Hi, the robot and machine builders who buy our amplifiers keep asking for a motor to go with them. I'd like you to design a 400 W AC servo motor with an incremental encoder and two short leads, about 50,000 a year. It should give 1.3 N m at 3000 rpm all day in a 40 °C machine, 3.8 N m for short peaks, and run up to 5000 rpm. These axes start and stop all the time, so keep the rotor inertia under 0.45e-4 kg m². The shaft has to take 245 N sideways at the middle of its free end, and 98 N along it.

It must fit the usual 60 mm servo mount: 60 mm square flange, four M4 screws on a 70 mm circle, a 50 h7 pilot 3 mm high, and a 14 h6 shaft with a 5 mm key, ending 30 mm from the mounting face. Behind that face we have 140 mm of length and a 66 mm square. Only on the cable side may it rise further, to 50 mm from the axis, leads not counted. Keep it under 1.8 kg with leads. It gets dust and hosing, so IP65, except for the shaft passage and the plugs. The amplifier is a 200 V type. It wants 2500 lines a turn with A, B and index as differential pairs, the commutation state on a serial pair, and supplies 5 V. Its cables take plugs at 4.14 mm pitch, 2 × 2 for power and 3 × 5 for the encoder.

We're a small-motor maker with our own press shop and winding hall, but we're short of hands: nobody can thread or lace coils, or splice them one by one. Aim for a works cost of about 80 dollars.

---

**What the shaft asks for**

400 W at 3000 rpm (314 rad/s) is 1.27 N m, so 1.3 N m is the lasting load and 3.8 N m the peak. There is no gearing: the rotor shaft is the output.

The side load acts 15 mm in front of the mounting face. With bearing middles at 10.5 and 90.1 mm behind it, the front bearing carries 245 × 105.1 / 79.6 = 324 N and the rear one 78 N. Bending at the front bearing is 245 N × 25.5 mm = 6.2 N m, or 19 MPa on a 15 mm journal. Strength is therefore easy. Inertia, heat, sealing and handwork decide the design.

**Choices that set the layout**

| Question | Chosen | Alternative | Why it loses |
|---|---|---|---|
| Rotor shape | 30.1 mm across, 48 mm long | 40 mm across, 27 mm long | Equal torque keeps r²L, so inertia grows with r²: about 0.64e-4 kg m² |
| Stator | Twelve separate teeth, closed into a ring after winding | One-piece ring sheets | The slot mouth is 1.35 mm, which leaves no room for a winding needle beside film and turns; coils would be threaded by hand |
| Housing | Extruded shell between two cast brackets | Deep cast cup | 1° of draft over 56 mm is 1 mm a side, all to be turned away |
| | | Bare core as housing | 95 joints between sheets to seal for IP65 |
| Located bearing | Rear | Front | Aluminium outgrows steel by 0.08 mm over the 92 mm to the encoder disc at 75 K, in a gap of 0.3 mm |
| Phase connection | Plug from above, after closing | Lead soldered to the stator | The lead would hang on through varnishing and be threaded through the bracket |

From the mounting face the sections take 19.5 mm (front bracket), 56 mm (shell), 20 mm (rear bracket) and 28 mm (encoder cover): 123.5 mm.

**Torque from a slim rotor**

Two radial ring magnets, each 24 mm long, sit on a steel core. A 0.15 mm glass-fibre sleeve keeps chips out of the air gap and leaves 0.45 mm to the 31 mm bore. Rated torque asks a shear of 1.3 / (2π × 0.015² × 0.048) = 19 kPa, a usual value.

The rotor has eight poles. Twelve teeth and eight poles cog 24 times a turn, every 15°, so the two rings are magnetised 7.5° apart and cancel the main ripple. Rings also mean two magnets to bond instead of sixteen arcs.

Each coil has 51 turns of 0.53 mm wire, four in series a phase:

- Rated: 0.5 N m/A × 2.6 A = 1.3 N m.
- Peak: 8.2 A would give 4.1 N m, so saturation and warm magnets together may take 7% before the motor falls short of 3.8 N m.
- At 5000 rpm the induced voltage between phases is 0.5 / √3 × 524 = 151 V of the amplifier's 200 V, before the winding's own drop.
- Copper loss is 3 × 2.6² × 2 Ω = 41 W cold, or about 56 W with the copper at 115 °C, at 11.8 A/mm². That is dense, so the core needs a tight path into aluminium.

**Holding the core when it is hot**

The shell is one closed hoop, shrunk on with 0.06 to 0.08 mm over its H6 band; the core's own tolerance is still to be set. Aluminium gains 55 × 11.5e-6 = 0.00063 mm per kelvin on the core, so the least fit lasts about 95 K above room temperature, to 115 °C. A 2 × 20 mm spring pin, half in the core and half in the shell, carries the torque beyond that: 3.8 N m at 27.5 mm is 138 N.

Four M3 × 78 tie bolts run inside the shell's wall on a 60 mm circle. This leaves a web of 30 − 1.7 − 27.5 = 0.8 mm inside each hole. An even ring would see up to 0.08 / 55 × 69 GPa = 100 MPa; the web sees more, an estimated 140 MPa. 6063-T6 may yield at 170 MPa, so this needs a proper stress calculation.

**Coils without handwork**

Each tooth is insulated and wound while it stands alone. Two moulded half bobbins cap its ends, and two creased films line its sides. The rear bobbin holds two terminal pins, on which the winder wraps start and finish. One ring-shaped board then drops over all 24 pins and joins the coils in series and in star. It replaces a row of hand splices, which neither the staffing nor the 80 dollars would bear.

**Bearings that keep the encoder's gap**

A 6001 sits in the rear bracket between a lip and a screwed plate, with a circlip behind its inner ring. A 6202 slides in the front bracket against a wave washer that gives 135 N in 2 mm of room. At that room it exceeds the 98 N pull, so the shaft stays on the rear bearing. A push adds up to 233 N on the plate's three M2.5 screws.

Life at 3000 rpm, with usual catalogue ratings:

- Front: 0.56 × 324 + 1.9 × 135 = 438 N, about 30,000 h.
- Rear, under a lasting 98 N push: 0.56 × 78 + 1.5 × 233 = 393 N, about 12,000 h.

**Reading 2500 lines**

At a track radius of 14.5 mm a line pitch is 0.036 mm. The disc's hub butts on a ground shoulder of the shaft. The sensor holder presses into a bore that is turned with the bearing seat, and carries LED, mask and two dowels for the board. The board is to send A, B, index and commutation state as differential pairs; its line driver and serial circuit aren't in the model yet.

**Keeping water out where the leads enter**

Encoder cover and power cap each lie on a 1 mm nitrile gasket. Moulded feet stop the squeeze at 0.8 mm, so tightening can't crush it. Grommets seal both 7 mm leads.

The power lead leaves forward, which keeps the cap low: 42.5 mm above the axis. A crimped collar behind a rib of the cap takes a pull. The earth core has more slack than the phases, so it is strained last. The cap's nose reaches 6.7 mm over the shell, where the body has two valleys; a bed of silicone, struck off level with the deck, gives the gasket a flat seat.

**Pieces and how they are made**

| Piece | Material | Process | What that asks of the shape |
|---|---|---|---|
| Front and rear brackets | Aluminium A380 | Die-cast, turned from both sides, drilled, the rear one also milled and tapped, painted | 1° draft, 0.5 mm stock on turned end faces |
| Stator shell | Aluminium 6063-T6 | Extruded, sawn, bored, painted | Bolt holes and pin groove come with the section |
| Stator and end laminations | Electrical steel M400-50A | Stamped, stacked in the die | Dimples lock sheets; pierced ones part the stacks |
| End and terminal insulators, phase plug | PBT-GF30 V0 | Injection moulded | Terminal pins moulded in |
| Cover, power cap, lead clamp | PBT-GF30 V0 | Injection moulded | One slide, for the cover's side holes |
| Sensor holder | PBT-GF30 | Injection moulded | Places of LED, mask and board on one mould half |
| Slot liners | PET | Die-cut, creased | Four creases |
| Connection and encoder boards | FR4 | Etched | Ring outlines, with notches or a flat |
| Shaft | Steel C45 | Turned, milled, ground, oiled | Relief at ground shoulders |
| Rotor core | Steel 11SMnPb30 | Turned from bar | Plain tube |
| Disc hub | Brass C360 | Turned, tapped | Bore and disc seat in one chucking |
| Balance rings | Brass C260 | Stamped | Plain ring |
| Bearing plate, nut plate | Steel DC01 | Stamped, the nut plate also tapped, zinc plated | Flat |
| Gaskets; grommets | Nitrile rubber | Die-cut; moulded | Flat; pressed to shape |

Bearings, magnets, sleeve, glass disc and mask, LED, receiver, connectors and screws are bought.

**Closing it up, and opening it again**

1. Stack, insulate and wind the teeth; close and weld the ring; shrink on the shell; drive the pin; solder the board; varnish.
2. Press and bond the rotor, magnetise it, and balance it on its brass rings.
3. Seat the rear bearing, add the stator, guide the rotor in with a fixture, fit the circlip, then washer, front bracket and tie bolts.
4. Lay and cure the silicone, plug in the phases, screw down the earth lug, close the cap.
5. Fit the encoder, turn its disc to the rotor's poles, close the cover, test.

The encoder can be reached by four screws, and the power lead by two, without opening the motor. Replacing the rear bearing means setting the disc's angle again.

**Check against the brief**

- 1.3 N m: met when cool, 0.5 × 2.6 A; with magnets 60 K warmer it needs 2.8 A. 5000 rpm: met without load, 151 of 200 V; the drop under load is to be worked out.
- 3.8 N m peak: open, and to be tested. Magnets lose about 0.12% per kelvin, so 60 K takes the whole 7% before saturation; it needs over 8.2 A or more turns.
- Lasting duty at 40 °C: to be tested. At 75 K over the air the skin sheds at most about 35 W of the 65 W that 2.8 A makes in warm copper; the machine's plate must take the rest, and its size be agreed. The PET liners are the insulation to watch.
- Inertia: met, about 0.36e-4 of 0.45e-4 kg m². Magnets give 0.076 kg × 187 mm² = 0.14e-4, the core 0.10e-4, the rest 0.12e-4.
- Side load of 245 N: met; 19 MPa, tripled for notches, is 57 of about 250 MPa in fatigue. Push of 98 N: met, 233 N on a bearing rated 2.3 kN at rest.
- Pull of 98 N: met, as circlip and bracket lip hold the shaft. The margin against its shifting by the bearing's play is thin: with the washer's room 0.12 mm over and 0.08 mm of heat growth, the preload falls to 135 × 0.7 / 0.9 = 105 N. A tenth of scatter in its force undoes that, so the washer must be stronger.
- Mount, shaft and key: met; flange 60, holes on 70, pilot 50 h7 × 3, shaft 14 h6 × 30, key 5 mm.
- Length 123.5 of 140 mm, section 60.0 of 66 mm across, cable side 42.5 of 50 mm: met.
- Mass: met, estimated at 1.6 of 1.8 kg with leads.
- IP65: to be tested.
- Plugs: met, 2 × 2 and 3 × 5 at 4.14 mm. Amplifier signals: open until the board has its driver and serial circuit.
- No threading, lacing or splicing by hand: met.
- 50,000 a year: 600,000 teeth to wind; the machines for it aren't worked out.
- 80 dollars: not costed, which must be done before release. Machine-wound teeth, one joining board, ring magnets and moulded covers serve it.

These weak spots stay open:

- The 24 liners need a creasing machine; by hand they would spoil the cost.
- The shell's 0.8 mm webs depend on a well-held shrink fit.
- The phase contacts bear 5 A lastingly, so the amplifier must hold the 8.2 A peak to seconds.
- The rear bearing's life is short under a constant push; the buyer must say whether 12,000 h will do.
- The silicone must cure before the cap goes on.
- Play in two spigots means that some motors will need reseating to square the flange to the shaft, unless the fits are made closer.
- The 28 mm oil seal seat in the pilot stays empty, so the front bearing's own seal is all that guards the shaft passage.

design.py (build123d, millimetres) builds the pieces and their assembly, and ends with product, the parts list, where each made piece names the folder of its shop programs. Part 1 of 3:

FILE: design.py
"""AC servo motor, 400 W at 3000 rpm, 60 mm flange, with an incremental encoder and two leads.

Pieces on the motor's axis are built along their own z, with y upward. Stations count from the
mounting face and are negative toward the rear. Angles about the axis count from x, 90 is the top.
"""

from math import acos, atan2, cos, hypot, radians, sin, tan

from build123d import *


# Stations
FRONT_SEAM, MIDDLE_SEAM, REAR_SEAM, BODY_END = -19.5, -75.5, -95.5, -123.5
SHAFT_END = 30

# Flange: the 60 mm servo interface, four M4 on a 70 circle, pilot 50 h7, shaft 14 h6
FLANGE, FLANGE_T, FLANGE_CORNER = 60, 7, 5
BOLT_CIRCLE, BOLT_HOLE = 70, 4.5
PILOT_D, PILOT_H = 50, 3
RECESS_IN_R, RECESS_OUT_R, RECESS_DEPTH = 18.2, 23, 1.5
SEAL_SEAT_D, SEAL_FLOOR, SHAFT_HOLE = 28, -1.5, 19
NOTCH_W, NOTCH_DEPTH = 6.4, 4

# Body section: a circle with four lobes round the frame screws
BODY_R = 29.7
SCREW_X, SCREW_Y = 13.4, 26.5  # the middle of a lobe, and of its cover screw
FRAME_CIRCLE = 60  # leaves the shell a web of 0.8 inside each frame screw, which carries the shrink fit
CREASE_ANGLE = 44
VALLEY_X, LOBE_EDGE_X = 8.6, 9.4
DECK_HALF, DECK_Y = 15.2, 30.3
SWELL = 0.2  # castings and cover are this much fuller at their parting line
DRAFT, CORE_DRAFT = 1, 2.75
STOCK = 0.5  # on faces that are machined after casting
LEAD_IN = 0.4
M3_CLEAR, M25_CLEAR = 3.4, 2.9

# Shell and spigots
CORE_D, SHELL_REAR_BORE, SHELL_RAW_BORE = 55, 54.4, 53.2
SHRINK_FIT = 0.08  # at least 0.06 in an H6 bore, so that the shell grips up to 115 C
CORE_PIN_D, CORE_PIN_L = 2, 20  # ISO 8752
SPIGOT_H, ROOM_R = 2, 26
SPIGOT_OVER = 0.02  # over the shell's bores as turned; the shrink fit opens them to a close sliding fit
SHELL_L = FRONT_SEAM - MIDDLE_SEAM

# Bearings 6202 and 6001 (ISO 15): bore, outside, width, inner ring's rim
FRONT_BEARING, REAR_BEARING = (15, 35, 11, 21.4), (12, 28, 8, 17.1)
SPRING_FLOOR, SPRING_ROOM, SLIDING_PLAY, JOURNAL_PRESS = -3, 2, 0.01, 0.005
FRONT_HUB_R, FRONT_HUB_END, FRONT_FLOOR = 20.3, -16, -2.8
RIB_T, RIB_BLEND, FRONT_RIB_END = 2.2, 0.8, -13

# Rear bracket, from its rear face forward
REAR_L = MIDDLE_SEAM - REAR_SEAM
RING_IN_R, RING_OUT_R, RING_H = 20.7, 26.2, 1.5
PLATE_FLOOR, REAR_WEB = 1.7, 2.5
REAR_BEARING_Z, LIP_T, LIP_HOLE, REAR_HUB_R = 1.4, 1.5, 24, 16.4
PLATE_SCREW_R, PLATE_SCREW_ANGLES = 16.8, (60, 180, 300)
HOLDER_SCREW_R, HOLDER_SCREW_ANGLES = 23.4, (0, 195)
BOSS_R, PLATE_BOSS_END, HOLDER_BOSS_END = 2.9, 9.5, 7
SMALL_THREAD, FRAME_THREAD, COVER_THREAD, CAP_THREAD = 5.6, 9, 7.7, 4.2  # to the tip of a bottoming tap, three pitches or more past each screw
DRILLED_PAST, FRAME_SCREW_L = 1.6, 78  # pitches under the tap
EARTH_X, EARTH_STATION, EARTH_ANGLE = 5.6, -86, -25
LUG_D, LUG_T, LUG_BARREL_X, LUG_BARREL_D, LUG_BARREL_L = 5.5, 0.8, 4.8, 3.4, 4.8  # JIS C 2805 R1.25-3
LOCK_WASHER_D, LOCK_WASHER_T = 6, 0.4
PLATE_D, PLATE_T = 40.8, 1.9

# Stator: twelve T-shaped segments
TEETH, STATOR_TURN = 12, 22
STACK_L, STACK_FRONT, SHEET = 48, -24.5, 0.5
BORE_R, TOOTH_HALF, TOOTH_START, YOKE_X = 15.5, 2.2, 16.6, 24.3
TIP_ANGLE, TIP_R = 12.5, 16.3
TONGUE_R, TONGUE_W, TONGUE_H, WELD_GROOVE = 26, 1.2, 0.5, 0.4
DIMPLE_L, DIMPLE_W, DIMPLE_H = 2, 0.8, 0.3
DIMPLES = [((18.6, 0), 0), ((25.75, 3.2), 90), ((25.75, -3.2), 90)]  # place and angle: they lie along the flux
PEG_X, PEG_D, PEG_L, PEG_PLAY, STUD_L = 24.55, 1.5, 2, 0.1, 0.2
STACK_REAR = STACK_FRONT - STACK_L
SHEETS = round(STACK_L / SHEET)
PITCH_ANGLE = 360 / TEETH
CORE_PIN_ANGLE = STATOR_TURN + PITCH_ANGLE

# Winding: 2.4 or more from any wire or terminal to earthed metal, for a 200 V amplifier; heights count from the stack's end
LINER_T, LINER_LAP, FLAP_LAP, LIP_ANGLE, FILM_PLAY, FLAP_END, TUCK_END = 0.25, 2.3, 7.4, 65, 0.05, 16.8, 19.4
FOOT_H, FOOT_PLAY, BRIDGE_H, BRIDGE_CORNER = 2.5, 0.1, 3.4, 0.8
INNER_CHEEK_X, CHEEK_HALF, INNER_CHEEK_H, TERMINAL_BLOCK_X = 15.8, 3.3, 5.3, 14
OUTER_CHEEK_R, OUTER_CHEEK_HALF, OUTER_CHEEK_H, BOARD_SEAT = 25.4, 4.5, 8.4, 7.6
BOARD_LUG_X, BOARD_LUG_W, BOARD_LUG_T, BOARD_LUG_H, BOARD_LUG_PLAY = 24.82, 2.4, 0.9, 2.6, 0.1
TERMINAL_X, TERMINAL_Y, TERMINAL_D, TERMINAL_FOOT, TERMINAL_L, TERMINAL_HOLE = 15.4, 1.75, 1, 3.3, 6.3, 1.4
COIL_WIRE, COIL_CORNER, WRAPS = 0.57, 0.9, 3
STAR_BOARD_T, STAR_BOARD_R, STAR_BOARD_HOLE_R = 1.2, 25.2, 10.3
COIL_IN, COIL_OUT, COIL_HALF = TOOTH_START + LINER_T, YOKE_X - LINER_T, TOOTH_HALF + LINER_T
STAR_BOARD_STATION = STACK_REAR - BOARD_SEAT - STAR_BOARD_T

# Phase plug, on a header of the connection board under a window in the deck
PHASE_X, PHASE_Y, PHASE_STATION, PHASE_PITCH = -2.9, 19.2, -85.2, 3
HEADER_PIN_D, HEADER_PIN_L, HEADER_TAIL, HEADER_HOLE, HEADER_STRIP, HEADER_STRIP_T = 0.8, 5, 0.3, 1, 2, 2.5
PHASE_PLUG_T, PHASE_PLUG_L, PHASE_PLUG_FLOOR, PHASE_WAY_D, PHASE_CONTACT_L = 3.9, 10.8, 1, 2.1, 8.8
CONTACT_FLOAT, LANCE_W, LANCE_L, LANCE_RISE = 0.1, 0.7, 1.2, 0.45
PLUG_KEY_W, PLUG_KEY_T, PLUG_KEY_GRIP, WINDOW_PLAY = 2.4, 1, 2.8, 0.5
PHASE_WAYS = {phase: k * PHASE_PITCH for k, phase in enumerate("UVW", -1)}

# Rotor: two ring magnets
ROTOR_CORE_D, ROTOR_BORE, ROTOR_PRESS = 24.6, 17, 0.02
MAGNET_T, MAGNET_L, GLUE_LINE, MAGNET_SLEEVE_T = 2.5, STACK_L / 2, 0.05, 0.15
BALANCE_D, BALANCE_BORE, BALANCE_T = 26.5, 17.1, 3.04

# Shaft: the end is 14 h6 with a DIN 6885 keyway 5 P9
SHAFT_D, SHAFT_STEP, COLLAR_D, NECK_D, TAIL_D = 14, 1.5, 19.5, 14.5, 8
KEY_W, KEY_L, KEY_PRESS, KEYWAY_L, KEYWAY_DEPTH = 5, 22.5, 0.03, 25, 3
KEYWAY_W, KEYWAY_P9 = KEY_W - KEY_PRESS, [-0.012, 0.018]
RELIEF_W, RELIEF_DEPTH = 0.8, 0.2
CLIP_GROOVE_D, CLIP_GROOVE_W, CLIP_T, CLIP_PLAY = 11.5, 1.1, 1, 0.05
CENTRE_HOLE = 3
FRONT_SHOULDER = SPRING_FLOOR - SPRING_ROOM - FRONT_BEARING[2]
COLLAR_END = STACK_FRONT + BALANCE_T
CORE_SEAT_END = STACK_REAR - BALANCE_T - 1
CLIP_STATION = REAR_SEAM + REAR_BEARING_Z
CLIP_FLANK = CLIP_STATION - CLIP_T - CLIP_PLAY
REAR_SHOULDER = CLIP_STATION + REAR_BEARING[2]

# Encoder, from the rear seam rearward
HUB_START, HUB_L, HUB_D, HUB_FLANGE_D, HUB_FLANGE_T, HUB_PLAY = 1.8, 16.5, 14, 20, 1.2, 0.02
SET_SCREW_H, SET_SCREW_ANGLES = 15.6, (45, 135)
DISC_D, DISC_T, DISC_H = 35, 1, 7.2
TRACK_R, SENSOR_ANGLE = 14.5, 300
RECEIVER, RECEIVER_T = 5, 1
MASK_L, MASK_W, MASK_T, MASK_GAP, MASK_ROOM = 5.4, 7, 0.5, 0.3, 0.15
HOLDER_R, HOLDER_T, DUST_WALL_R, DUST_WALL, HOLDER_PRESS, HOLDER_LIP = 25.9, 2, 19.5, 1.3, 0.06, 0.9
POST_R, POST_D, POST_ANGLES, POST_PILOT, POST_PILOT_DEPTH = 21, 5, (30, 150, 270), 1.85, 7.1
DOWEL_ANGLES, DOWEL_D, DOWEL_POST_D, DOWEL_PROUD, DOWEL_HOLE, DOWEL_SLOT = (330, 210), 2, 3.6, 1, 2.05, 2.8
LED_D, LED_L, LED_FLOOR, LED_PLAY, LED_BOSS_IN, LED_BOSS_W, LED_BOSS_END = 4.7, 3.6, 2.5, 0.1, 3.9, 9.4, 6.75
LED_LEG, LED_PITCH, LED_LEG_R, LED_SLOT = 0.45, 2.54, 22.3, 3.6
BOARD_H, BOARD_T, BOARD_R, BOARD_FLAT, BOARD_HOLE_D, BOARD_SCREW_HOLE, LED_HOLE = 10, 1.6, 24, 20, 16, 2.6, 0.8
SOCKET_W, SOCKET_L, SOCKET_H, SOCKET_PITCH, SOCKET_Y = 15.75, 4.25, 4.05, 1.25, 16.7  # JST GH, top entry
MASK_SEAT = DISC_H - MASK_GAP - MASK_T
HUB_SHOULDER = REAR_SEAM - HUB_START
TAIL_END = REAR_SEAM - HUB_START - HUB_L

# Encoder cover and its lead clamp
GASKET_T, GASKET_GAP, GASKET_BORE, GASKET_NOTCH, GASKET_DECK = 1, 0.8, 52.6, 3.8, 11.9
PAD_R, PAD_FROM = 3.1, 1
COVER_L, COVER_WALL, COVER_EDGE, LOBE_SETBACK = REAR_SEAM - BODY_END, 2, 2, 3.5
COVER_BOSS_R, SPOT_FACE_R, DECK_RAMP = 3.35, 3.1, 4
LEAD_D, LEAD_H, CLAMP_SCREW_Y = 7, 6.6, 7.2
CLAMP_H = 3.5
CLAMP_FOOT, CLAMP_TOP = (5.9, 14.3, -11.5, 7.5), (5.4, 12.2, -6.5, 8.8)  # front, its half width, rear, its half width
LEAD_HOLE, COLLAR_H = 8.8, 4.6
GROMMET_SQUEEZE, GROMMET_EAR, GROMMET_T, GROMMET_SEAT, EAR_ROOM = 0.4, 4.4, 1.25, 1, 0.5
NUT_PLATE_W, NUT_PLATE_FRONT, NUT_PLATE_REAR, NUT_PLATE_T = 19.4, 2.7, -7.6, 2.66
GROMMET_D = LEAD_HOLE + GROMMET_SQUEEZE
LABEL_FROM, LABEL_L, LABEL_SPAN, LABEL_T = 1.5, 20.5, 62, 0.1

# Power cap, from the line of its screws
CAP_STATION, CAP_FRONT, CAP_REAR, CAP_TOP_REAR = -80.2, 11.4, -10.6, -4.6
CAP_HALF, CAP_TOP_HALF, CAP_H, CAP_SKIRT, CAP_REAR_SKIRT, CAP_WALL = 15.2, 7.2, 12, 1.2, 3, 1.6
CAP_SCREW_Y, CAP_SEAT, CAP_RECESS_W = 9.7, 2.4, 5.6
CAP_LEAD_Z, ARCH_W = 5, 8.8
BEAD_T, BEAD_W, GROMMET_L, CAP_FOOT_D = 1.6, 10.8, 3.7, 4.6
CAP_RIB, CAP_STOP, RIB_SLOT, CRIMP_AF, CRIMP_L, CRIMP_BITE, CRIMP_PLAY = 1.6, 1.1, 7.2, 9, 2.5, 0.6, 0.15
SEALANT_L, SEALANT_W, SEALANT_H, DAB_D, DAB_H = 4.5, 18, 1.2, 9, 1.6

# Plugs: Mini-Universal MATE-N-LOK, 4.14 pitch
PLUG_PITCH, PLUG_WALL, PLUG_BODY_L, PLUG_L, SILO, CONTACT_START = 4.14, 0.76, 14.5, 23.7, 3.8, 3
SLEEVE_WALL, BUNDLE_D, SLEEVE_NOSE = 0.8, 4.6, 8
POWER_SLEEVE_L, ENCODER_SLEEVE_L = 15, 8
POWER_WIRE, SIGNAL_WIRE = 1.6, 1
MARKER_FROM, MARKER_L, MARKER_WALL = 5, 7, 0.3

SCREWS = [(sx * SCREW_X, sy * SCREW_Y) for sy in (1, -1) for sx in (1, -1)]
FRAME_SCREW_Y = ((FRAME_CIRCLE / 2) ** 2 - SCREW_X ** 2) ** 0.5
FRAME_SCREWS = [(sx * SCREW_X, sy * FRAME_SCREW_Y) for sy in (1, -1) for sx in (1, -1)]
OVER = Rot(180, 0, 0)
STANDING, HANGING = (Align.CENTER, Align.CENTER, Align.MIN), (Align.CENTER, Align.CENTER, Align.MAX)


def polar(r, angle):
    return r * cos(radians(angle)), r * sin(radians(angle))


def lean(height, angle=DRAFT):
    """How far a drafted wall moves over that height."""
    return height * tan(radians(angle))


def outline(points, plane=Plane.XY):
    """A polygon; a third number rounds that corner."""
    with BuildSketch(plane) as sketch:
        with BuildLine():
            Polyline(*[p[:2] for p in points], close=True)
        make_face()
        for u, v, radius in (p for p in points if len(p) == 3):
            fillet(sketch.vertices().sort_by_distance((u, v, 0))[0], radius)
    return sketch.sketch


def half_section(points):
    """The (radius, z) section of a round shape."""
    return outline(points, Plane.XZ)


def ring(inner_r, outer_r, z0, z1):
    return half_section([(inner_r, z0), (outer_r, z0), (outer_r, z1), (inner_r, z1)])


def body_section(z=0, swell=0, round_part=True):
    """The lobed section of the body, or its four lobes alone."""
    r = BODY_R + swell
    lobe_r = r - SCREW_Y
    crease = polar(r, CREASE_ANGLE)
    dx, dy = crease[0] - SCREW_X, crease[1] - SCREW_Y
    touch = atan2(dy, dx) + acos(lobe_r / hypot(dx, dy))
    flank = (SCREW_X + lobe_r * cos(touch), SCREW_Y + lobe_r * sin(touch))
    root, buried = (VALLEY_X - 1.2 - swell, SCREW_Y - 0.5), polar(r - 4, CREASE_ANGLE)
    with BuildSketch(Plane.XY.offset(z)) as section:
        with BuildLine():
            Polyline((SCREW_X, r), (LOBE_EDGE_X - swell, r), root, buried, crease, flank)
            RadiusArc(flank, (SCREW_X, r), -lobe_r)
        make_face()
        fillet(section.vertices().sort_by_distance((LOBE_EDGE_X - swell, r, 0))[0], 1 + swell)
        mirror(about=Plane.YZ)
        mirror(about=Plane.XZ)
        if round_part:
            Circle(r)
    return section.sketch


def deck(z):
    """The flat top between the upper lobes."""
    return outline([(-DECK_HALF, SCREW_Y - 2), (DECK_HALF, SCREW_Y - 2), (DECK_HALF, DECK_Y), (-DECK_HALF, DECK_Y)], Plane.XY.offset(z))


def rib(angle, r0, r1, z0, z1):
    """A drafted radial rib from z0 up to its free edge at z1."""
    half, foot = RIB_T / 2, RIB_T / 2 + lean(abs(z1 - z0), CORE_DRAFT)
    side = Plane(origin=(*polar(r0, angle), 0), x_dir=(*polar(1, angle + 90), 0), z_dir=(*polar(1, angle), 0))
    with BuildPart() as part:
        extrude(outline([(-foot, z0), (foot, z0), (half, z1), (-half, z1)], side), r1 - r0, dir=side.z_dir)
    return part.part


# ---------------------------------------------------------------- housing

# Turned contours, (radius, z), in the direction of the cut
PILOT_CONTOUR = [(PILOT_D / 2 - LEAD_IN - STOCK, PILOT_H + STOCK), (PILOT_D / 2, PILOT_H - LEAD_IN), (PILOT_D / 2, 0), (FLANGE * 0.7, 0)]
SEAL_CONTOUR = [(SEAL_SEAT_D / 2 + LEAD_IN + STOCK, PILOT_H + STOCK), (SEAL_SEAT_D / 2, PILOT_H - LEAD_IN), (SEAL_SEAT_D / 2, SEAL_FLOOR),
                (SHAFT_HOLE / 2, SEAL_FLOOR), (SHAFT_HOLE / 2, SPRING_FLOOR - 2 * STOCK)]
FRONT_SEAT_R = (FRONT_BEARING[1] + SLIDING_PLAY) / 2
FRONT_SEAT_CONTOUR = [(FRONT_SEAT_R + LEAD_IN + STOCK, FRONT_HUB_END - STOCK), (FRONT_SEAT_R, FRONT_HUB_END + LEAD_IN), (FRONT_SEAT_R, SPRING_FLOOR), (SHAFT_HOLE / 2 - 1, SPRING_FLOOR)]
REAR_SEAT_R, LIP_Z = REAR_BEARING[1] / 2, REAR_BEARING_Z + REAR_BEARING[2]
RING_CONTOUR = [(RING_IN_R - 1, -RING_H), (RING_OUT_R - LEAD_IN, -RING_H), (RING_OUT_R, LEAD_IN - RING_H), (RING_OUT_R, 0), (BODY_R + 5, 0)]
REAR_SEAT_CONTOUR = [(RING_IN_R + LEAD_IN + STOCK, -RING_H - STOCK), (RING_IN_R, LEAD_IN - RING_H), (RING_IN_R, PLATE_FLOOR), (REAR_SEAT_R + LEAD_IN, PLATE_FLOOR),
                     (REAR_SEAT_R, PLATE_FLOOR + LEAD_IN), (REAR_SEAT_R, LIP_Z), (LIP_HOLE / 2, LIP_Z), (LIP_HOLE / 2, LIP_Z + LIP_T + STOCK)]


def spigot_contour(bore, face, way):
    r, tip = (bore + SPIGOT_OVER) / 2, face + way * SPIGOT_H
    return [(ROOM_R - 1, tip), (r - LEAD_IN, tip), (r, tip - way * LEAD_IN), (r, face), (BODY_R + 5, face)]


FRONT_SPIGOT_CONTOUR = spigot_contour(CORE_D, FRONT_SEAM, -1)
REAR_SPIGOT_CONTOUR = spigot_contour(SHELL_REAR_BORE, REAR_L, 1)


def beyond(contour, z):
    """What facing and turning take off: all between the contour and the level z."""
    return half_section([*contour, (contour[-1][0], z), (contour[0][0], z)])


def within(contour):
    """What boring takes out: all between the contour and the axis."""
    return half_section([*contour, (0, contour[-1][1]), (0, contour[0][1])])


def front_casting():
    """The front bracket as it leaves the die, which parts at the back of the flange."""
    face, mouth = FRONT_SEAM - STOCK, FRONT_SEAM - SPIGOT_H - STOCK
    seat_r, seal_r, hole_r = FRONT_SEAT_R - 0.35, SEAL_SEAT_D / 2 - 0.4, SHAFT_HOLE / 2 - STOCK
    with BuildPart() as part:
        with BuildSketch(Plane.XY.offset(-FLANGE_T)):
            RectangleRounded(FLANGE, FLANGE, FLANGE_CORNER)
        extrude(amount=FLANGE_T + STOCK, taper=DRAFT)
        extrude(body_section(-FLANGE_T, SWELL), -FLANGE_T - face, dir=(0, 0, -1), taper=DRAFT)
        revolve(half_section([(0, mouth), (CORE_D / 2 + STOCK - 0.15, mouth), (CORE_D / 2 + STOCK, face, 0.6), (BODY_R - 0.5, face), (0, face + 1)]))
        # pilot with its ring recess
        revolve(half_section([(0, 0), (BODY_R - 2, STOCK), (PILOT_D / 2 + STOCK, STOCK, 0.6), (PILOT_D / 2 + STOCK - 0.15, PILOT_H), (RECESS_OUT_R + 0.15, PILOT_H, 0.4),
                              (RECESS_OUT_R - 0.15, PILOT_H - RECESS_DEPTH, 0.8), (RECESS_IN_R + 0.15, PILOT_H - RECESS_DEPTH, 0.8), (RECESS_IN_R - 0.15, PILOT_H, 0.4), (0, PILOT_H)]))
        revolve(within([(seal_r, PILOT_H), (seal_r - 0.25, SEAL_FLOOR + STOCK, 0.6), (hole_r, SEAL_FLOOR + STOCK), (hole_r - 0.2, SPRING_FLOOR - STOCK)]), mode=Mode.SUBTRACT)
        # room for the end windings, bearing hub and ribs
        revolve(within([(ROOM_R, mouth), (ROOM_R - lean(FRONT_FLOOR - mouth, CORE_DRAFT), FRONT_FLOOR, 1.2),
                        (FRONT_HUB_R + lean(FRONT_FLOOR - FRONT_HUB_END, CORE_DRAFT), FRONT_FLOOR, 1.2), (FRONT_HUB_R, FRONT_HUB_END, 0.8), (seat_r, FRONT_HUB_END),
                        (seat_r - lean(SPRING_FLOOR - FRONT_HUB_END, CORE_DRAFT), SPRING_FLOOR - STOCK, 0.8), (hole_r - 1, SPRING_FLOOR - STOCK)]), mode=Mode.SUBTRACT)
        for angle in range(45, 360, 90):
            add(rib(angle, FRONT_HUB_R - 1, ROOM_R + 1, FRONT_FLOOR + 1, FRONT_RIB_END))
            fillet(part.edges(Select.NEW), RIB_BLEND)
        # notches for the heads of the frame screws
        with BuildSketch(Plane.XY.offset(-NOTCH_DEPTH)):
            for x, y in FRAME_SCREWS:
                with Locations((x, y + (3 if y > 0 else -3))):
                    SlotCenterToCenter(6, NOTCH_W, rotation=90)
        notches = extrude(amount=NOTCH_DEPTH + 2 * STOCK, taper=-2, mode=Mode.PRIVATE)
        for notch in notches.solids():
            add(notch.fillet(0.5, notch.edges().group_by(Axis.Z)[0]), mode=Mode.SUBTRACT)
    return part.part


def make_front_bracket():
    with BuildPart() as part:
        add(front_casting())
        revolve(beyond(PILOT_CONTOUR, PILOT_H + 1), mode=Mode.SUBTRACT)
        revolve(within(SEAL_CONTOUR), mode=Mode.SUBTRACT)
        revolve(beyond(FRONT_SPIGOT_CONTOUR, FRONT_SEAM - SPIGOT_H - 1), mode=Mode.SUBTRACT)
        revolve(within(FRONT_SEAT_CONTOUR), mode=Mode.SUBTRACT)
        with PolarLocations(BOLT_CIRCLE / 2, 4, 45):
            Hole(BOLT_HOLE / 2)
        with Locations(*FRAME_SCREWS):
            Hole(M3_CLEAR / 2)
    return part.part


def shell_section():
    """The extrusion: the frame screws run in closed holes, so that the wall is one hoop, and a groove takes half of the core's pin."""
    with BuildSketch() as section:
        add(body_section())
        Circle(SHELL_RAW_BORE / 2, mode=Mode.SUBTRACT)
        with Locations(*FRAME_SCREWS):
            Circle(M3_CLEAR / 2, mode=Mode.SUBTRACT)
        SlotCenterPoint(polar(SHELL_RAW_BORE / 2 - 1, CORE_PIN_ANGLE), polar(CORE_D / 2, CORE_PIN_ANGLE), CORE_PIN_D, mode=Mode.SUBTRACT)
    return section.sketch


CORE_STOP = STACK_REAR - MIDDLE_SEAM
SHELL_CONTOUR = [(CORE_D / 2 + LEAD_IN, SHELL_L), (CORE_D / 2, SHELL_L - LEAD_IN), (CORE_D / 2, CORE_STOP), (SHELL_REAR_BORE / 2, CORE_STOP - (CORE_D - SHELL_REAR_BORE) / 2),
                 (SHELL_REAR_BORE / 2, LEAD_IN), (SHELL_REAR_BORE / 2 + LEAD_IN, 0)]


def make_stator_shell():
    with BuildPart() as part:
        extrude(shell_section(), SHELL_L)
        revolve(within(SHELL_CONTOUR), mode=Mode.SUBTRACT)
    return part.part


def rear_casting():
    """The rear bracket as it leaves the die, which parts at the rear face."""
    face, mouth, top = REAR_L + STOCK, REAR_L + SPIGOT_H + STOCK, -RING_H - STOCK
    floor, hub_end = PLATE_FLOOR + REAR_WEB, LIP_Z + LIP_T
    seat_r, hole_r = REAR_SEAT_R - 0.35, LIP_HOLE / 2 - STOCK
    with BuildPart() as part:
        extrude(body_section(-STOCK, SWELL), face + STOCK, taper=DRAFT)
        extrude(deck(-STOCK), face + STOCK, dir=(0, 0, 1), taper=DRAFT)
        revolve(half_section([(0, face - 1), (BODY_R - 0.5, face), (SHELL_REAR_BORE / 2 + STOCK, face, 0.6), (SHELL_REAR_BORE / 2 + STOCK - 0.15, mouth), (0, mouth)]))
        revolve(half_section([(0, top), (RING_OUT_R + STOCK - 0.15, top), (RING_OUT_R + STOCK, -STOCK), (0, -STOCK)]))
        revolve(within([(ROOM_R, mouth), (ROOM_R - lean(mouth - floor, CORE_DRAFT), floor, 1.2), (REAR_HUB_R + lean(hub_end - floor, 2), floor, 1.2),
                        (REAR_HUB_R, hub_end, 0.8), (hole_r - 1, hub_end)]), mode=Mode.SUBTRACT)
        for angle in (0, 180, 270):
            add(rib(angle, REAR_HUB_R - 1, ROOM_R + 1, floor - 1, HOLDER_BOSS_END - 0.5))
            fillet(part.edges(Select.NEW), RIB_BLEND)
        for radius, angles, end in ((PLATE_SCREW_R, PLATE_SCREW_ANGLES, PLATE_BOSS_END), (HOLDER_SCREW_R, HOLDER_SCREW_ANGLES, HOLDER_BOSS_END)):
            with Locations(*[(*polar(radius, a), floor - 1) for a in angles]):
                Cone(BOSS_R + lean(end - floor + 1, 2), BOSS_R, end - floor + 1, align=STANDING)
        revolve(within([(RING_IN_R - 0.35, top), (RING_IN_R - 0.55, PLATE_FLOOR - STOCK, 0.6), (seat_r, PLATE_FLOOR - STOCK), (seat_r - 0.3, LIP_Z - STOCK, 0.6),
                        (hole_r, LIP_Z - STOCK), (hole_r - 0.15, hub_end)]), mode=Mode.SUBTRACT)
    return part.part


# Holes in the deck, (x, z)
CAP_HOLES = [(side * CAP_SCREW_Y, CAP_STATION - REAR_SEAM) for side in (1, -1)]
EARTH_HOLE = (EARTH_X, EARTH_STATION - REAR_SEAM)
WINDOW_MIDDLE = (PHASE_X, PHASE_STATION - REAR_SEAM)
DECK_DEPTH = 7
WINDOW_W, WINDOW_KEY_W = PHASE_PLUG_T + 2 * WINDOW_PLAY, PLUG_KEY_W + 2 * WINDOW_PLAY
WINDOW_KEY_Y = PHASE_PLUG_T / 2 + PLUG_KEY_T - PLUG_KEY_W / 2


def keyed_section(play=0):
    """The phase plug's section, or with play its window; the key points along y, to the rear."""
    with BuildSketch() as section:
        SlotCenterToCenter(2 * PHASE_PITCH, PHASE_PLUG_T + 2 * play)
        SlotCenterPoint((0, WINDOW_KEY_Y / 2), (0, WINDOW_KEY_Y), PLUG_KEY_W + 2 * play)
    return section.sketch


def tapped_hole(d, pitch, depth):
    """A blind thread along -z, with the tap drill's end below it."""
    core, end = (d - pitch) / 2, depth + DRILLED_PAST * pitch
    with BuildPart() as hole:
        revolve(half_section([(0, 0), (d / 2, 0), (d / 2, -depth), (core, -depth), (core, -end), (0, -end - lean(core, 20))]))
    return hole.part


def make_rear_bracket():
    top = Plane(origin=(0, BODY_R, 0), x_dir=(1, 0, 0), z_dir=(0, 1, 0))
    with BuildPart() as part:
        add(rear_casting())
        revolve(beyond(RING_CONTOUR, -RING_H - 1), mode=Mode.SUBTRACT)
        revolve(within(REAR_SEAT_CONTOUR), mode=Mode.SUBTRACT)
        revolve(beyond(REAR_SPIGOT_CONTOUR, REAR_L + SPIGOT_H + 1), mode=Mode.SUBTRACT)
        split(bisect_by=top, keep=Keep.BOTTOM)
        # threads whose screws stand in the open are blind, so that no water follows them in
        with Locations(*[(x, y, REAR_L) for x, y in FRAME_SCREWS]):
            add(tapped_hole(3, 0.5, FRAME_THREAD), mode=Mode.SUBTRACT)
        with Locations(*[Pos(x, y) * OVER for x, y in SCREWS]):
            add(tapped_hole(3, 0.5, COVER_THREAD), mode=Mode.SUBTRACT)
        with Locations(*[top.location * Pos(x, -z) for x, z in CAP_HOLES]):
            add(tapped_hole(2.5, 0.45, CAP_THREAD), mode=Mode.SUBTRACT)
        for radius, angles, z in ((PLATE_SCREW_R, PLATE_SCREW_ANGLES, PLATE_FLOOR), (HOLDER_SCREW_R, HOLDER_SCREW_ANGLES, -RING_H)):
            with Locations(*[Pos(*polar(radius, a), z) * OVER for a in angles]):
                add(tapped_hole(2.5, 0.45, SMALL_THREAD), mode=Mode.SUBTRACT)
        with BuildSketch(top):
            with Locations((EARTH_HOLE[0], -EARTH_HOLE[1])):
                Circle(3 / 2)
            with Locations((WINDOW_MIDDLE[0], -WINDOW_MIDDLE[1])):
                add(keyed_section(WINDOW_PLAY))
        extrude(amount=-DECK_DEPTH, mode=Mode.SUBTRACT)
    return part.part


COVER_R = BODY_R + SWELL
LOBE_END = COVER_L - LOBE_SETBACK


def cover_room():
    """The inside of the cover."""
    r, end, roof = COVER_R - COVER_WALL, COVER_L - COVER_WALL, DECK_Y - COVER_WALL
    with BuildPart() as room:
        revolve(within([(r, GASKET_GAP), (r - lean(end - GASKET_GAP), end, 1), (1, end)]))
        extrude(outline([(-SCREW_X, 20), (SCREW_X, 20), (SCREW_X, roof), (-SCREW_X, roof)], Plane.XY.offset(GASKET_GAP)), LOBE_END - DECK_RAMP - 1, dir=(0, 0, 1), taper=DRAFT)
        with Locations(*[(x, y, GASKET_GAP) for x, y in SCREWS]):
            Cone(COVER_BOSS_R, COVER_BOSS_R + lean(end, 0.6), end, align=STANDING, mode=Mode.SUBTRACT)
        with Locations(*[(x, y, LOBE_END - COVER_WALL) for x, y in SCREWS]):
            Cone(SPOT_FACE_R + 1.5, SPOT_FACE_R + 1.7, LOBE_SETBACK + 1, align=STANDING, mode=Mode.SUBTRACT)
        fillet([e for e in room.edges() if e.length > COVER_L / 2 and abs((e % 0.5).Z) > 0.9 and e.center().Y < roof - 1], 0.8)
    return room.part


def cover_skin():
    """The cover's outside, from the rear seam rearward."""
    with BuildPart() as skin:
        extrude(body_section(GASKET_GAP, SWELL, round_part=False), LOBE_END - GASKET_GAP, dir=(0, 0, 1), taper=DRAFT)
        extrude(deck(GASKET_GAP), LOBE_END - GASKET_GAP, dir=(0, 0, 1), taper=DRAFT)
        extrude(outline([(DECK_Y + 0.2, LOBE_END - DECK_RAMP - 2), (DECK_Y + 0.2, LOBE_END + 1), (DECK_Y - 1.4, LOBE_END + 1)], Plane.YZ), DECK_HALF + 2, both=True, mode=Mode.SUBTRACT)
        revolve(half_section([(0, GASKET_GAP), (COVER_R + 0.05, GASKET_GAP), (COVER_R + 0.05 - lean(COVER_L - GASKET_GAP), COVER_L, COVER_EDGE), (0, COVER_L)]))
        with Locations(*[(x, y, LOBE_END) for x, y in SCREWS]):
            Cone(SPOT_FACE_R, SPOT_FACE_R + 0.2, LOBE_SETBACK + 1, align=STANDING, mode=Mode.SUBTRACT)
    return skin.part


def cover_side_holes(length=COVER_WALL + 1):
    """The lead's hole and those of the clamp screws, through the deck."""
    with BuildPart() as holes:
        with BuildSketch(Plane(origin=(0, DECK_Y - COVER_WALL - 0.6, LEAD_H), x_dir=(1, 0, 0), z_dir=(0, 1, 0))):
            Circle(LEAD_HOLE / 2)
            with Locations((CLAMP_SCREW_Y, 0), (-CLAMP_SCREW_Y, 0)):
                Circle(M25_CLEAR / 2)
        extrude(amount=length)
    return holes.part


def make_encoder_cover():
    with BuildPart() as part:
        add(cover_skin())
        add(cover_room(), mode=Mode.SUBTRACT)
        # a pad outside each screw seats on the bracket when the gasket has given a fifth
        with BuildSketch():
            with Locations(Location((SCREW_X, SCREW_Y, 0), 45)):
                Circle(PAD_R)
                with Locations((PAD_FROM, 0)):
                    Rectangle(2 * PAD_R, 3 * PAD_R, align=(Align.MAX, Align.CENTER), mode=Mode.SUBTRACT)
            mirror(about=Plane.YZ)
            mirror(about=Plane.XZ)
        extrude(amount=GASKET_GAP, dir=(0, 0, 1))
        with Locations(*SCREWS):
            Cone(M3_CLEAR / 2 - 0.05 + lean(LOBE_END, 0.55), M3_CLEAR / 2 - 0.05, LOBE_END, align=STANDING, mode=Mode.SUBTRACT)
        add(cover_side_holes(), mode=Mode.SUBTRACT)
    return part.part


def make_cover_gasket():
    """Runs inside the cover's screws."""
    with BuildPart() as part:
        with BuildSketch():
            Circle(BODY_R)
            with Locations((0, BODY_R - 1.7)):
                Rectangle(2 * GASKET_DECK, 4)
            Circle(GASKET_BORE / 2, mode=Mode.SUBTRACT)
            with Locations(*SCREWS):
                Circle(GASKET_NOTCH / 2, mode=Mode.SUBTRACT)
        extrude(amount=GASKET_T)
    return part.part


def make_rating_label():
    r = COVER_R + 0.05 - lean(LABEL_FROM - GASKET_GAP)
    end_r, end = r - lean(LABEL_L), LABEL_FROM + LABEL_L
    side = Plane.XZ.rotated((0, 0, -LABEL_SPAN / 2))
    with BuildPart() as part:
        revolve(outline([(r, LABEL_FROM), (r + LABEL_T, LABEL_FROM), (end_r + LABEL_T, end), (end_r, end)], side), revolution_arc=LABEL_SPAN)
    return part.part


def grommet_ears(grow=0):
    """The grommet's flat ears, which seal the two clamp screws."""
    with BuildSketch() as sketch:
        SlotCenterToCenter(2 * CLAMP_SCREW_Y, GROMMET_EAR + 2 * grow, rotation=90)
    return sketch.sketch


def make_lead_clamp():
    """Stands on the deck of the cover; x points to the shaft's end, the lead rises along z."""
    with BuildPart() as part:
        loft([outline([(front, -wide, 1), (front, wide, 1), (rear, narrow, 1), (rear, -narrow, 1)], Plane.XY.offset(z))
              for (front, wide, rear, narrow), z in ((CLAMP_FOOT, 0), (CLAMP_TOP, CLAMP_H))], ruled=True)
        extrude(grommet_ears(EAR_ROOM), GROMMET_SEAT, mode=Mode.SUBTRACT)
        fillet(part.edges().filter_by_position(Axis.Z, GROMMET_SEAT - 0.1, GROMMET_SEAT + 0.1), 0.4)
        Cone(LEAD_HOLE / 2, LEAD_HOLE / 2 - lean(CLAMP_H), CLAMP_H, align=STANDING, mode=Mode.SUBTRACT)
        with Locations((0, CLAMP_SCREW_Y, 0), (0, -CLAMP_SCREW_Y, 0)):
            Cone(M25_CLEAR / 2 + lean(CLAMP_H), M25_CLEAR / 2, CLAMP_H, align=STANDING, mode=Mode.SUBTRACT)
    return part.part


def make_encoder_grommet():
    """Clamp and cover squeeze it onto the lead; below its ears it lines cover and nut plate."""
    bush = COVER_WALL + 2
    with BuildPart() as part:
        extrude(grommet_ears(), GROMMET_T)
        fillet(part.edges().group_by(Axis.Z)[-1], 0.3)
        revolve(half_section([(0, -bush), (GROMMET_D / 2 - lean(bush), -bush, 0.5), (GROMMET_D / 2, 0), (GROMMET_D / 2 - lean(COLLAR_H), COLLAR_H, 0.4), (0, COLLAR_H)]))
        Hole(LEAD_D / 2)
        with Locations((0, CLAMP_SCREW_Y), (0, -CLAMP_SCREW_Y)):
            Hole(2.4 / 2)
    return part.part


def make_nut_plate():
    """A fork round the grommet, inside the cover."""
    with BuildPart() as part:
        with BuildSketch() as fork:
            with Locations((NUT_PLATE_FRONT, 0)):
                Rectangle(NUT_PLATE_FRONT - NUT_PLATE_REAR, NUT_PLATE_W, align=(Align.MAX, Align.CENTER))
            SlotCenterPoint((NUT_PLATE_FRONT, 0), (0, 0), GROMMET_D, mode=Mode.SUBTRACT)
            fillet(fork.vertices().filter_by(lambda v: abs(v.X) > 1), 1.5)
        extrude(amount=NUT_PLATE_T)
        with Locations((0, CLAMP_SCREW_Y), (0, -CLAMP_SCREW_Y)):
            Hole(2.5 / 2)
    return part.part


def arch(width, plane):
    """The D-shaped section round the power lead."""
    with BuildSketch(plane) as section:
        with BuildLine():
            flare = lean(CAP_LEAD_Z, 2)
            Polyline((-width / 2, CAP_LEAD_Z), (-width / 2 - flare, 0), (width / 2 + flare, 0), (width / 2, CAP_LEAD_Z))
            ThreePointArc((width / 2, CAP_LEAD_Z), (0, CAP_LEAD_Z + width / 2), (-width / 2, CAP_LEAD_Z))
        make_face()
    return section.sketch


def cap_body(wall=0):
    """The power cap's outside, or with a wall its inside; x points to the shaft's end."""
    half, top_half, top = CAP_HALF - wall, CAP_TOP_HALF - wall / 2, CAP_H - wall
    front, rear, skirt = CAP_FRONT - wall, CAP_REAR + wall, CAP_SKIRT - wall / 2
    edge = 0.4 if wall else 1
    with BuildPart() as body:
        extrude(outline([(-half, 0), (half, 0), (half - 0.05, skirt), (top_half, top, edge), (-top_half, top, edge), (0.05 - half, skirt)], Plane.YZ), CAP_HALF, both=True)
        extrude(outline([(rear, 0), (front, 0), (front - lean(top, 3.2), top + 0.01), (CAP_TOP_REAR + wall / 2, top + 0.01), (rear + 0.1, CAP_REAR_SKIRT - wall / 2, 2 * edge)], Plane.XZ),
                CAP_HALF + 1, both=True, mode=Mode.INTERSECT)
        if not wall:
            fillet([e for e in body.edges().filter_by(lambda e: e.center().X > CAP_FRONT - 1.5) if e.center().Z > 0.1], 0.8)
    return body.part


def cap_recesses(wall=0):
    """The open recesses of the two screws, or with a wall their bosses."""
    with BuildPart() as recesses:
        with BuildSketch(Plane.XY.offset(0 if wall else CAP_SEAT)):
            with Locations((0, CAP_SCREW_Y + 4), (0, -CAP_SCREW_Y - 4)):
                SlotCenterToCenter(8, CAP_RECESS_W + 2 * wall, rotation=90)
        extrude(amount=CAP_H, taper=-DRAFT)
        if not wall:
            fillet(recesses.edges().group_by(Axis.Z)[0], 0.3)
    return recesses.part


BEAD_X = CAP_FRONT - CAP_WALL - BEAD_T
RIB_FACE = BEAD_X - 0.3  # the front wall leans toward the rib
CRIMP_X = RIB_FACE - CAP_RIB - CRIMP_L
STOP_FACE = CRIMP_X - CRIMP_PLAY


def cap_room():
    """The inside of the cap. The grommet's bead lies between front wall and rib, the lead's crimp collar between that rib, which takes a pull, and two stops."""
    with BuildPart() as room:
        add(cap_body(CAP_WALL))
        add(cap_recesses(1.1), mode=Mode.SUBTRACT)
        extrude(outline([(RIB_FACE - CAP_RIB + lean(CAP_H, 0.6), 0), (RIB_FACE - 0.15, 0), (RIB_FACE, CAP_H), (RIB_FACE - CAP_RIB, CAP_H)], Plane.XZ), CAP_HALF, both=True, mode=Mode.SUBTRACT)
        extrude(arch(RIB_SLOT, Plane.YZ.offset(CRIMP_X - 1)), BEAD_X - CRIMP_X + 1)
        with BuildSketch():
            with Locations(*[(STOP_FACE - CAP_STOP / 2, side * (RIB_SLOT / 2 + 2.2)) for side in (1, -1)]):
                Rectangle(CAP_STOP - 2 * lean(CAP_H, 0.6), 4)
        extrude(amount=CAP_H, taper=-0.6, mode=Mode.SUBTRACT)
    return room.part


def make_power_cap():
    with BuildPart() as part:
        add(cap_body())
        add(cap_recesses(), mode=Mode.SUBTRACT)
        add(cap_room(), mode=Mode.SUBTRACT)
        extrude(arch(ARCH_W, Plane.YZ.offset(BEAD_X)), 5, mode=Mode.SUBTRACT)
        # a foot under each screw seats on the deck when the gasket has given a fifth
        with Locations((0, CAP_SCREW_Y, -GASKET_GAP), (0, -CAP_SCREW_Y, -GASKET_GAP)):
            Cylinder(CAP_FOOT_D / 2, GASKET_GAP, align=STANDING)
            Cone(M25_CLEAR / 2 + lean(CAP_SEAT), M25_CLEAR / 2, GASKET_GAP + CAP_SEAT, align=STANDING, mode=Mode.SUBTRACT)
    return part.part


def make_power_grommet():
    """Stretched over the lead, which runs along z; the bead, from z = 0, holds it in the cap."""
    with BuildPart() as part:
        extrude(arch(ARCH_W + GROMMET_SQUEEZE, Plane.XY), GROMMET_L)
        extrude(arch(BEAD_W, Plane.XY), BEAD_T)
        with Locations((0, CAP_LEAD_Z)):
            Hole((LEAD_D - GROMMET_SQUEEZE) / 2)
    return part.part


def make_crimp_collar():
    """As crimped into the power lead's jacket."""
    with BuildPart() as part:
        with BuildSketch():
            RegularPolygon(CRIMP_AF / 2, 6, major_radius=False)
            fillet(vertices(), 1)
            Circle((LEAD_D - CRIMP_BITE) / 2, mode=Mode.SUBTRACT)
        extrude(amount=CRIMP_L)
    return part.part


def make_cap_gasket():
    """With one opening for phase plug and earth lug."""
    window, earth = (PHASE_STATION - CAP_STATION, PHASE_X), (EARTH_STATION - CAP_STATION, EARTH_X)
    with BuildPart() as part:
        with BuildSketch():
            with Locations(((CAP_FRONT + CAP_REAR) / 2, 0)):
                RectangleRounded(CAP_FRONT - CAP_REAR, 2 * CAP_HALF, 1)
            with Locations(Location((*window, 0), 90)):
                add(keyed_section(WINDOW_PLAY), mode=Mode.SUBTRACT)
            SlotCenterPoint((window[0], (window[1] + earth[1]) / 2), (window[0], earth[1]), WINDOW_W, mode=Mode.SUBTRACT)
            with Locations(Location((*earth, 0), EARTH_ANGLE)):
                Circle(LOCK_WASHER_D / 2 + 0.1, mode=Mode.SUBTRACT)
                SlotCenterPoint((LUG_BARREL_X / 2, 0), (LUG_BARREL_X, 0), LUG_BARREL_D + 0.6, mode=Mode.SUBTRACT)
            with Locations((0, CAP_SCREW_Y), (0, -CAP_SCREW_Y)):
                Circle(CAP_FOOT_D / 2 + 0.1, mode=Mode.SUBTRACT)
        extrude(amount=GASKET_T)
    return part.part


def make_sealant():
    """Beds the cap's nose over the shell's valleys and shoulders, and ends in a bead in front of it, with a dab on each valley; z as on the shell.
    The bed is struck off level with the deck, and cures before the gasket is laid."""
    nose = CAP_STATION + CAP_FRONT - MIDDLE_SEAM
    with BuildPart() as dab:
        revolve(half_section([(0, 0), (DAB_D / 2, 0), (DAB_D / 2, 2 + DAB_H, DAB_H + 1), (0, 2 + DAB_H)]))
    with BuildPart() as part:
        with BuildSketch(Plane.XZ.offset(2 - BODY_R)):
            with Locations((0, nose)):
                Ellipse(SEALANT_W / 2, SEALANT_L)
        extrude(amount=-2 - SEALANT_H)
        fillet(part.edges().sort_by(Axis.Y)[-1], 1.2)
        with Locations(*[Pos(side * VALLEY_X, BODY_R - 2, nose + DAB_D / 4) * Rot(-90, 0, 0) for side in (1, -1)]):
            add(dab.part)
        split(bisect_by=Plane.XY.offset(nose))
        extrude(outline([(-CAP_HALF, BODY_R - 2), (CAP_HALF, BODY_R - 2), (CAP_HALF, BODY_R + 0.05), (-CAP_HALF, BODY_R + 0.05)]), nose + 0.4, dir=(0, 0, 1))
        extrude(body_section(), SHELL_L, mode=Mode.SUBTRACT)
    return part.part

# ---------------------------------------------------------------- stator

def lamination_outline():
    """One tooth with its share of the yoke, along x; a tongue at one end of the yoke fits the groove of the next, and a notch in the rim sinks their weld.
    The groove in its back takes the winder's grip and, on one tooth, the core's pin."""
    half, rim = PITCH_ANGLE / 2, (CORE_D + SHRINK_FIT) / 2
    root = (YOKE_X, lean(YOKE_X, half))

    def joint(angle):
        side = polar(TONGUE_H, angle + 90)
        tip = polar(TONGUE_R, angle)
        return [polar(TONGUE_R - TONGUE_W / 2, angle), (tip[0] + side[0], tip[1] + side[1]), polar(TONGUE_R + TONGUE_W / 2, angle), polar(rim, angle)]

    slot = [polar(BORE_R, TIP_ANGLE), polar(TIP_R, TIP_ANGLE), (TOOTH_START, TOOTH_HALF), (YOKE_X, TOOTH_HALF), root]
    upper, lower = [*slot, *joint(half)], [*[(x, -y) for x, y in slot], *joint(-half)]
    with BuildSketch() as sketch:
        with BuildLine():
            Polyline(*upper)
            ThreePointArc(upper[-1], (rim, 0), lower[-1])
            Polyline(*lower[::-1])
            ThreePointArc(lower[0], (BORE_R, 0), upper[0])
        make_face()
        chamfer([sketch.vertices().sort_by_distance((*polar(rim, angle), 0))[0] for angle in (half, -half)], WELD_GROOVE)
        for corner in ((x, y) for x in (TOOTH_START, YOKE_X) for y in (TOOTH_HALF, -TOOTH_HALF)):
            fillet(sketch.vertices().sort_by_distance((*corner, 0))[0], 0.4)
        with Locations((CORE_D / 2, 0)):
            Circle(CORE_PIN_D / 2, mode=Mode.SUBTRACT)
    return sketch.sketch


def dimple_outlines():
    with BuildSketch() as sketch:
        with Locations(*[Location(place, angle) for place, angle in DIMPLES]):
            Rectangle(DIMPLE_L, DIMPLE_W)
    return sketch.sketch


def make_tooth_lamination():
    """Three dimples, cut along their flanks, lock it into the next sheet as the die stacks it."""
    end = DIMPLE_L / 2
    with BuildPart() as ramp:
        extrude(outline([(-end, 0), (end, 0), (end - DIMPLE_H, DIMPLE_H), (DIMPLE_H - end, DIMPLE_H)], Plane.XZ), DIMPLE_W / 2, both=True)
    with BuildPart() as part:
        extrude(lamination_outline(), SHEET, dir=(0, 0, 1))
        with Locations((PEG_X, 0)):
            Hole(PEG_D / 2)
        for place, angle in DIMPLES:
            add(Location(place, angle) * Pos(0, 0, SHEET) * ramp.part)
            add(Location(place, angle) * ramp.part, mode=Mode.SUBTRACT)
    return part.part


def make_end_lamination():
    """Its dimples are punched through, which parts one stack from the next."""
    with BuildPart() as part:
        extrude(lamination_outline(), SHEET, dir=(0, 0, 1))
        with Locations((PEG_X, 0)):
            Hole(PEG_D / 2)
        extrude(dimple_outlines(), SHEET, mode=Mode.SUBTRACT)
    return part.part


def make_core_pin():
    """A spring pin, closed up a little over its hole; its slit is left out."""
    r = CORE_PIN_D / 2 + 0.02
    with BuildPart() as part:
        revolve(half_section([(r - 0.4, 0), (r - 0.15, 0), (r, 0.5), (r, CORE_PIN_L - 0.5), (r - 0.15, CORE_PIN_L), (r - 0.4, CORE_PIN_L)]))
    return part.part


SLOT_ANGLE = PITCH_ANGLE / 2


def in_slot(along, off):
    """A point so far out along the slot's middle line, and so far off it toward the tooth."""
    (x, y), (dx, dy) = polar(along, SLOT_ANGLE), polar(off, SLOT_ANGLE - 90)
    return x + dx, y + dy


def beside_slot(x, off):
    """The point at x that lies so far off the slot's middle line."""
    return x, lean(x, SLOT_ANGLE) - off / cos(radians(SLOT_ANGLE))


# The liner's outer face runs from its tuck by tip, tooth and yoke to the flap, which covers the coil's flank and laps the tuck
TUCK_OFF, LINER_BEND = LINER_T + 2 * FILM_PLAY, 2 * LINER_T
LIP_L = (beside_slot(TOOTH_START, TUCK_OFF)[1] - TOOTH_HALF) * cos(radians(SLOT_ANGLE)) / sin(radians(LIP_ANGLE + SLOT_ANGLE))
LINER_CORNERS = [in_slot(TUCK_END, TUCK_OFF), (TOOTH_START - polar(LIP_L, LIP_ANGLE)[0], TOOTH_HALF + polar(LIP_L, LIP_ANGLE)[1]), (TOOTH_START, TOOTH_HALF),
                 (YOKE_X, TOOTH_HALF), beside_slot(YOKE_X, FILM_PLAY), in_slot(FLAP_END, FILM_PLAY)]
LINER_HEADINGS = [SLOT_ANGLE - 180, -LIP_ANGLE, 0, 90, SLOT_ANGLE + 180]
FLAP_ROOT = TOOTH_HALF + LINER_BEND + LINER_T


def film(corners, headings):
    """The section of the film, which lies to the left of its outer face."""
    turns = zip([headings[0], *headings], [*headings, headings[-1]])
    steps = [polar(LINER_T / cos(radians(b - a) / 2), (a + b) / 2 + 90) for a, b in turns]
    inner = [(x + dx, y + dy) for (x, y), (dx, dy) in zip(corners, steps)][::-1]
    return outline([corners[0], *[(*p, LINER_BEND) for p in corners[1:-1]], corners[-1], inner[0], *[(*p, LINER_BEND - LINER_T) for p in inner[1:-1]], inner[-1]])


def make_slot_liner():
    """Creased film that wraps one side of a coil; flap and tuck are held open while the tooth is wound. At the yoke and between the phases it runs on past the end turns."""
    with BuildPart() as part:
        extrude(film(LINER_CORNERS, LINER_HEADINGS), STACK_L / 2 + LINER_LAP, both=True)
        extrude(film([(YOKE_X, FLAP_ROOT), *LINER_CORNERS[-2:]], LINER_HEADINGS[-2:]), STACK_L / 2 + FLAP_LAP, both=True)
    return part.part


def half_bobbin(inner_x, outer_h):
    """A foot on the end of a tooth, between the liners, and a bridge for the turns between two cheeks. A peg locates it, and a stud in the tooth's dimple keeps it straight."""
    cheek_end = (OUTER_CHEEK_R ** 2 - OUTER_CHEEK_HALF ** 2) ** 0.5
    level, foot, foot_end = Plane.XY.offset(FOOT_H), TOOTH_HALF - FOOT_PLAY, PEG_X + PEG_D / 2
    with BuildPart() as part:
        extrude(outline([(INNER_CHEEK_X, -foot), (foot_end, -foot), (foot_end, foot), (INNER_CHEEK_X, foot)]), FOOT_H, dir=(0, 0, 1))
        extrude(outline([(-COIL_HALF, FOOT_H), (COIL_HALF, FOOT_H), (COIL_HALF, BRIDGE_H, BRIDGE_CORNER), (-COIL_HALF, BRIDGE_H, BRIDGE_CORNER)], Plane.YZ.offset(COIL_IN - 0.5)),
                YOKE_X - COIL_IN + 1, dir=(1, 0, 0))
        extrude(outline([(inner_x, -CHEEK_HALF), (COIL_IN, -CHEEK_HALF), (COIL_IN, CHEEK_HALF), (inner_x, CHEEK_HALF)], level), INNER_CHEEK_H - FOOT_H, dir=(0, 0, 1), taper=DRAFT)
        with BuildSketch(level):
            with BuildLine():
                Polyline((cheek_end, OUTER_CHEEK_HALF), (YOKE_X, OUTER_CHEEK_HALF), (YOKE_X, -OUTER_CHEEK_HALF), (cheek_end, -OUTER_CHEEK_HALF))
                ThreePointArc((cheek_end, -OUTER_CHEEK_HALF), (OUTER_CHEEK_R, 0), (cheek_end, OUTER_CHEEK_HALF))
            make_face()
        extrude(amount=outer_h - FOOT_H, dir=(0, 0, 1), taper=0.6)
        with Locations(DIMPLES[0][0]):
            Box(DIMPLE_L - 2 * DIMPLE_H, DIMPLE_W - PEG_PLAY, STUD_L, align=HANGING)
        with Locations((PEG_X, 0, 0)):
            Cylinder((PEG_D - PEG_PLAY) / 2, PEG_L, align=HANGING)
        chamfer(part.edges().sort_by(Axis.Z)[0], 0.25)
    return part.part


def make_end_insulator():
    with BuildPart() as part:
        add(half_bobbin(INNER_CHEEK_X, OUTER_CHEEK_H))
    return part.part


TERMINALS = [(TERMINAL_X, side * TERMINAL_Y) for side in (-1, 1)]
TERMINAL_PLACES = [Pos(x, y, TERMINAL_FOOT) for x, y in TERMINALS]


def make_terminal_pin():
    """Its neck anchors it in the moulding."""
    r = TERMINAL_D / 2
    with BuildPart() as part:
        revolve(half_section([(0, 0), (r, 0), (r, 0.5), (r - 0.15, 0.65), (r - 0.15, 1.05), (r, 1.2), (r, TERMINAL_L - 0.5), (r - 0.3, TERMINAL_L), (0, TERMINAL_L)]))
    return part.part


def make_terminal_insulator():
    """The rear half of the bobbin: its inner cheek is moulded over the coil's two terminal pins, its outer cheek is the connection board's seat, and a lug on it pilots the board."""
    pin = make_terminal_pin()
    with BuildPart() as part:
        add(half_bobbin(TERMINAL_BLOCK_X, BOARD_SEAT))
        with BuildSketch(Plane.XY.offset(BOARD_SEAT)):
            with Locations((BOARD_LUG_X, 0)):
                SlotOverall(BOARD_LUG_W, BOARD_LUG_T, rotation=90)
        extrude(amount=BOARD_LUG_H, taper=0.6)
        chamfer(part.faces().sort_by(Axis.Z)[-1].edges(), 0.25)
        with Locations(*TERMINAL_PLACES):
            add(pin, mode=Mode.SUBTRACT)
    return part.part


def make_coil():
    """51 turns round one tooth, from the rear end of the stack forward, with start and finish wrapped on the terminal pins; the turns are drawn as one body."""
    flap, tuck = FILM_PLAY + LINER_T, TUCK_OFF + LINER_T
    middle = Plane(origin=(0, 0, STACK_L / 2), x_dir=(0, 1, 0), z_dir=(1, 0, 0))
    with BuildSketch(middle.offset(COIL_IN)) as former:
        RectangleRounded(2 * COIL_HALF, STACK_L + 2 * BRIDGE_H, BRIDGE_CORNER)
    with BuildPart() as part:
        sweep(outline([(COIL_IN, COIL_HALF, 0.4), (COIL_OUT, COIL_HALF, 0.4), (*beside_slot(COIL_OUT, flap), COIL_CORNER), in_slot(TUCK_END + 0.5, flap), in_slot(TUCK_END, tuck),
                       beside_slot(COIL_IN, tuck)], Plane.XY.offset(STACK_L + BRIDGE_H - BRIDGE_CORNER)), former.sketch.wire())
        with BuildSketch(Plane.XY.offset(-INNER_CHEEK_H)):
            with Locations(*TERMINALS):
                Circle(TERMINAL_D / 2 + COIL_WIRE)
                Circle(TERMINAL_D / 2, mode=Mode.SUBTRACT)
        extrude(amount=-WRAPS * COIL_WIRE)
        with BuildSketch(Plane.YZ.offset(TERMINAL_X + TERMINAL_D / 2 + 0.1)):
            with Locations(*[(y, -INNER_CHEEK_H - COIL_WIRE * 0.6) for _, y in TERMINALS]):
                Circle(COIL_WIRE / 2)
        extrude(amount=(COIL_IN + COIL_OUT) / 2 - TERMINAL_X)
    return part.part


TOOTH_ANGLES = [STATOR_TURN + k * PITCH_ANGLE for k in range(TEETH)]


def star_board_outline():
    """A ring with a notch for the lug of each tooth."""
    floor = BOARD_LUG_X - BOARD_LUG_T / 2 - BOARD_LUG_PLAY
    with BuildSketch() as sketch:
        Circle(STAR_BOARD_R)
        Circle(STAR_BOARD_HOLE_R, mode=Mode.SUBTRACT)
        with PolarLocations(floor, TEETH, STATOR_TURN):
            RectangleRounded(4, BOARD_LUG_W + 2 * BOARD_LUG_PLAY, BOARD_LUG_T / 2 + BOARD_LUG_PLAY, align=(Align.MIN, Align.CENTER), mode=Mode.SUBTRACT)
    return sketch.sketch
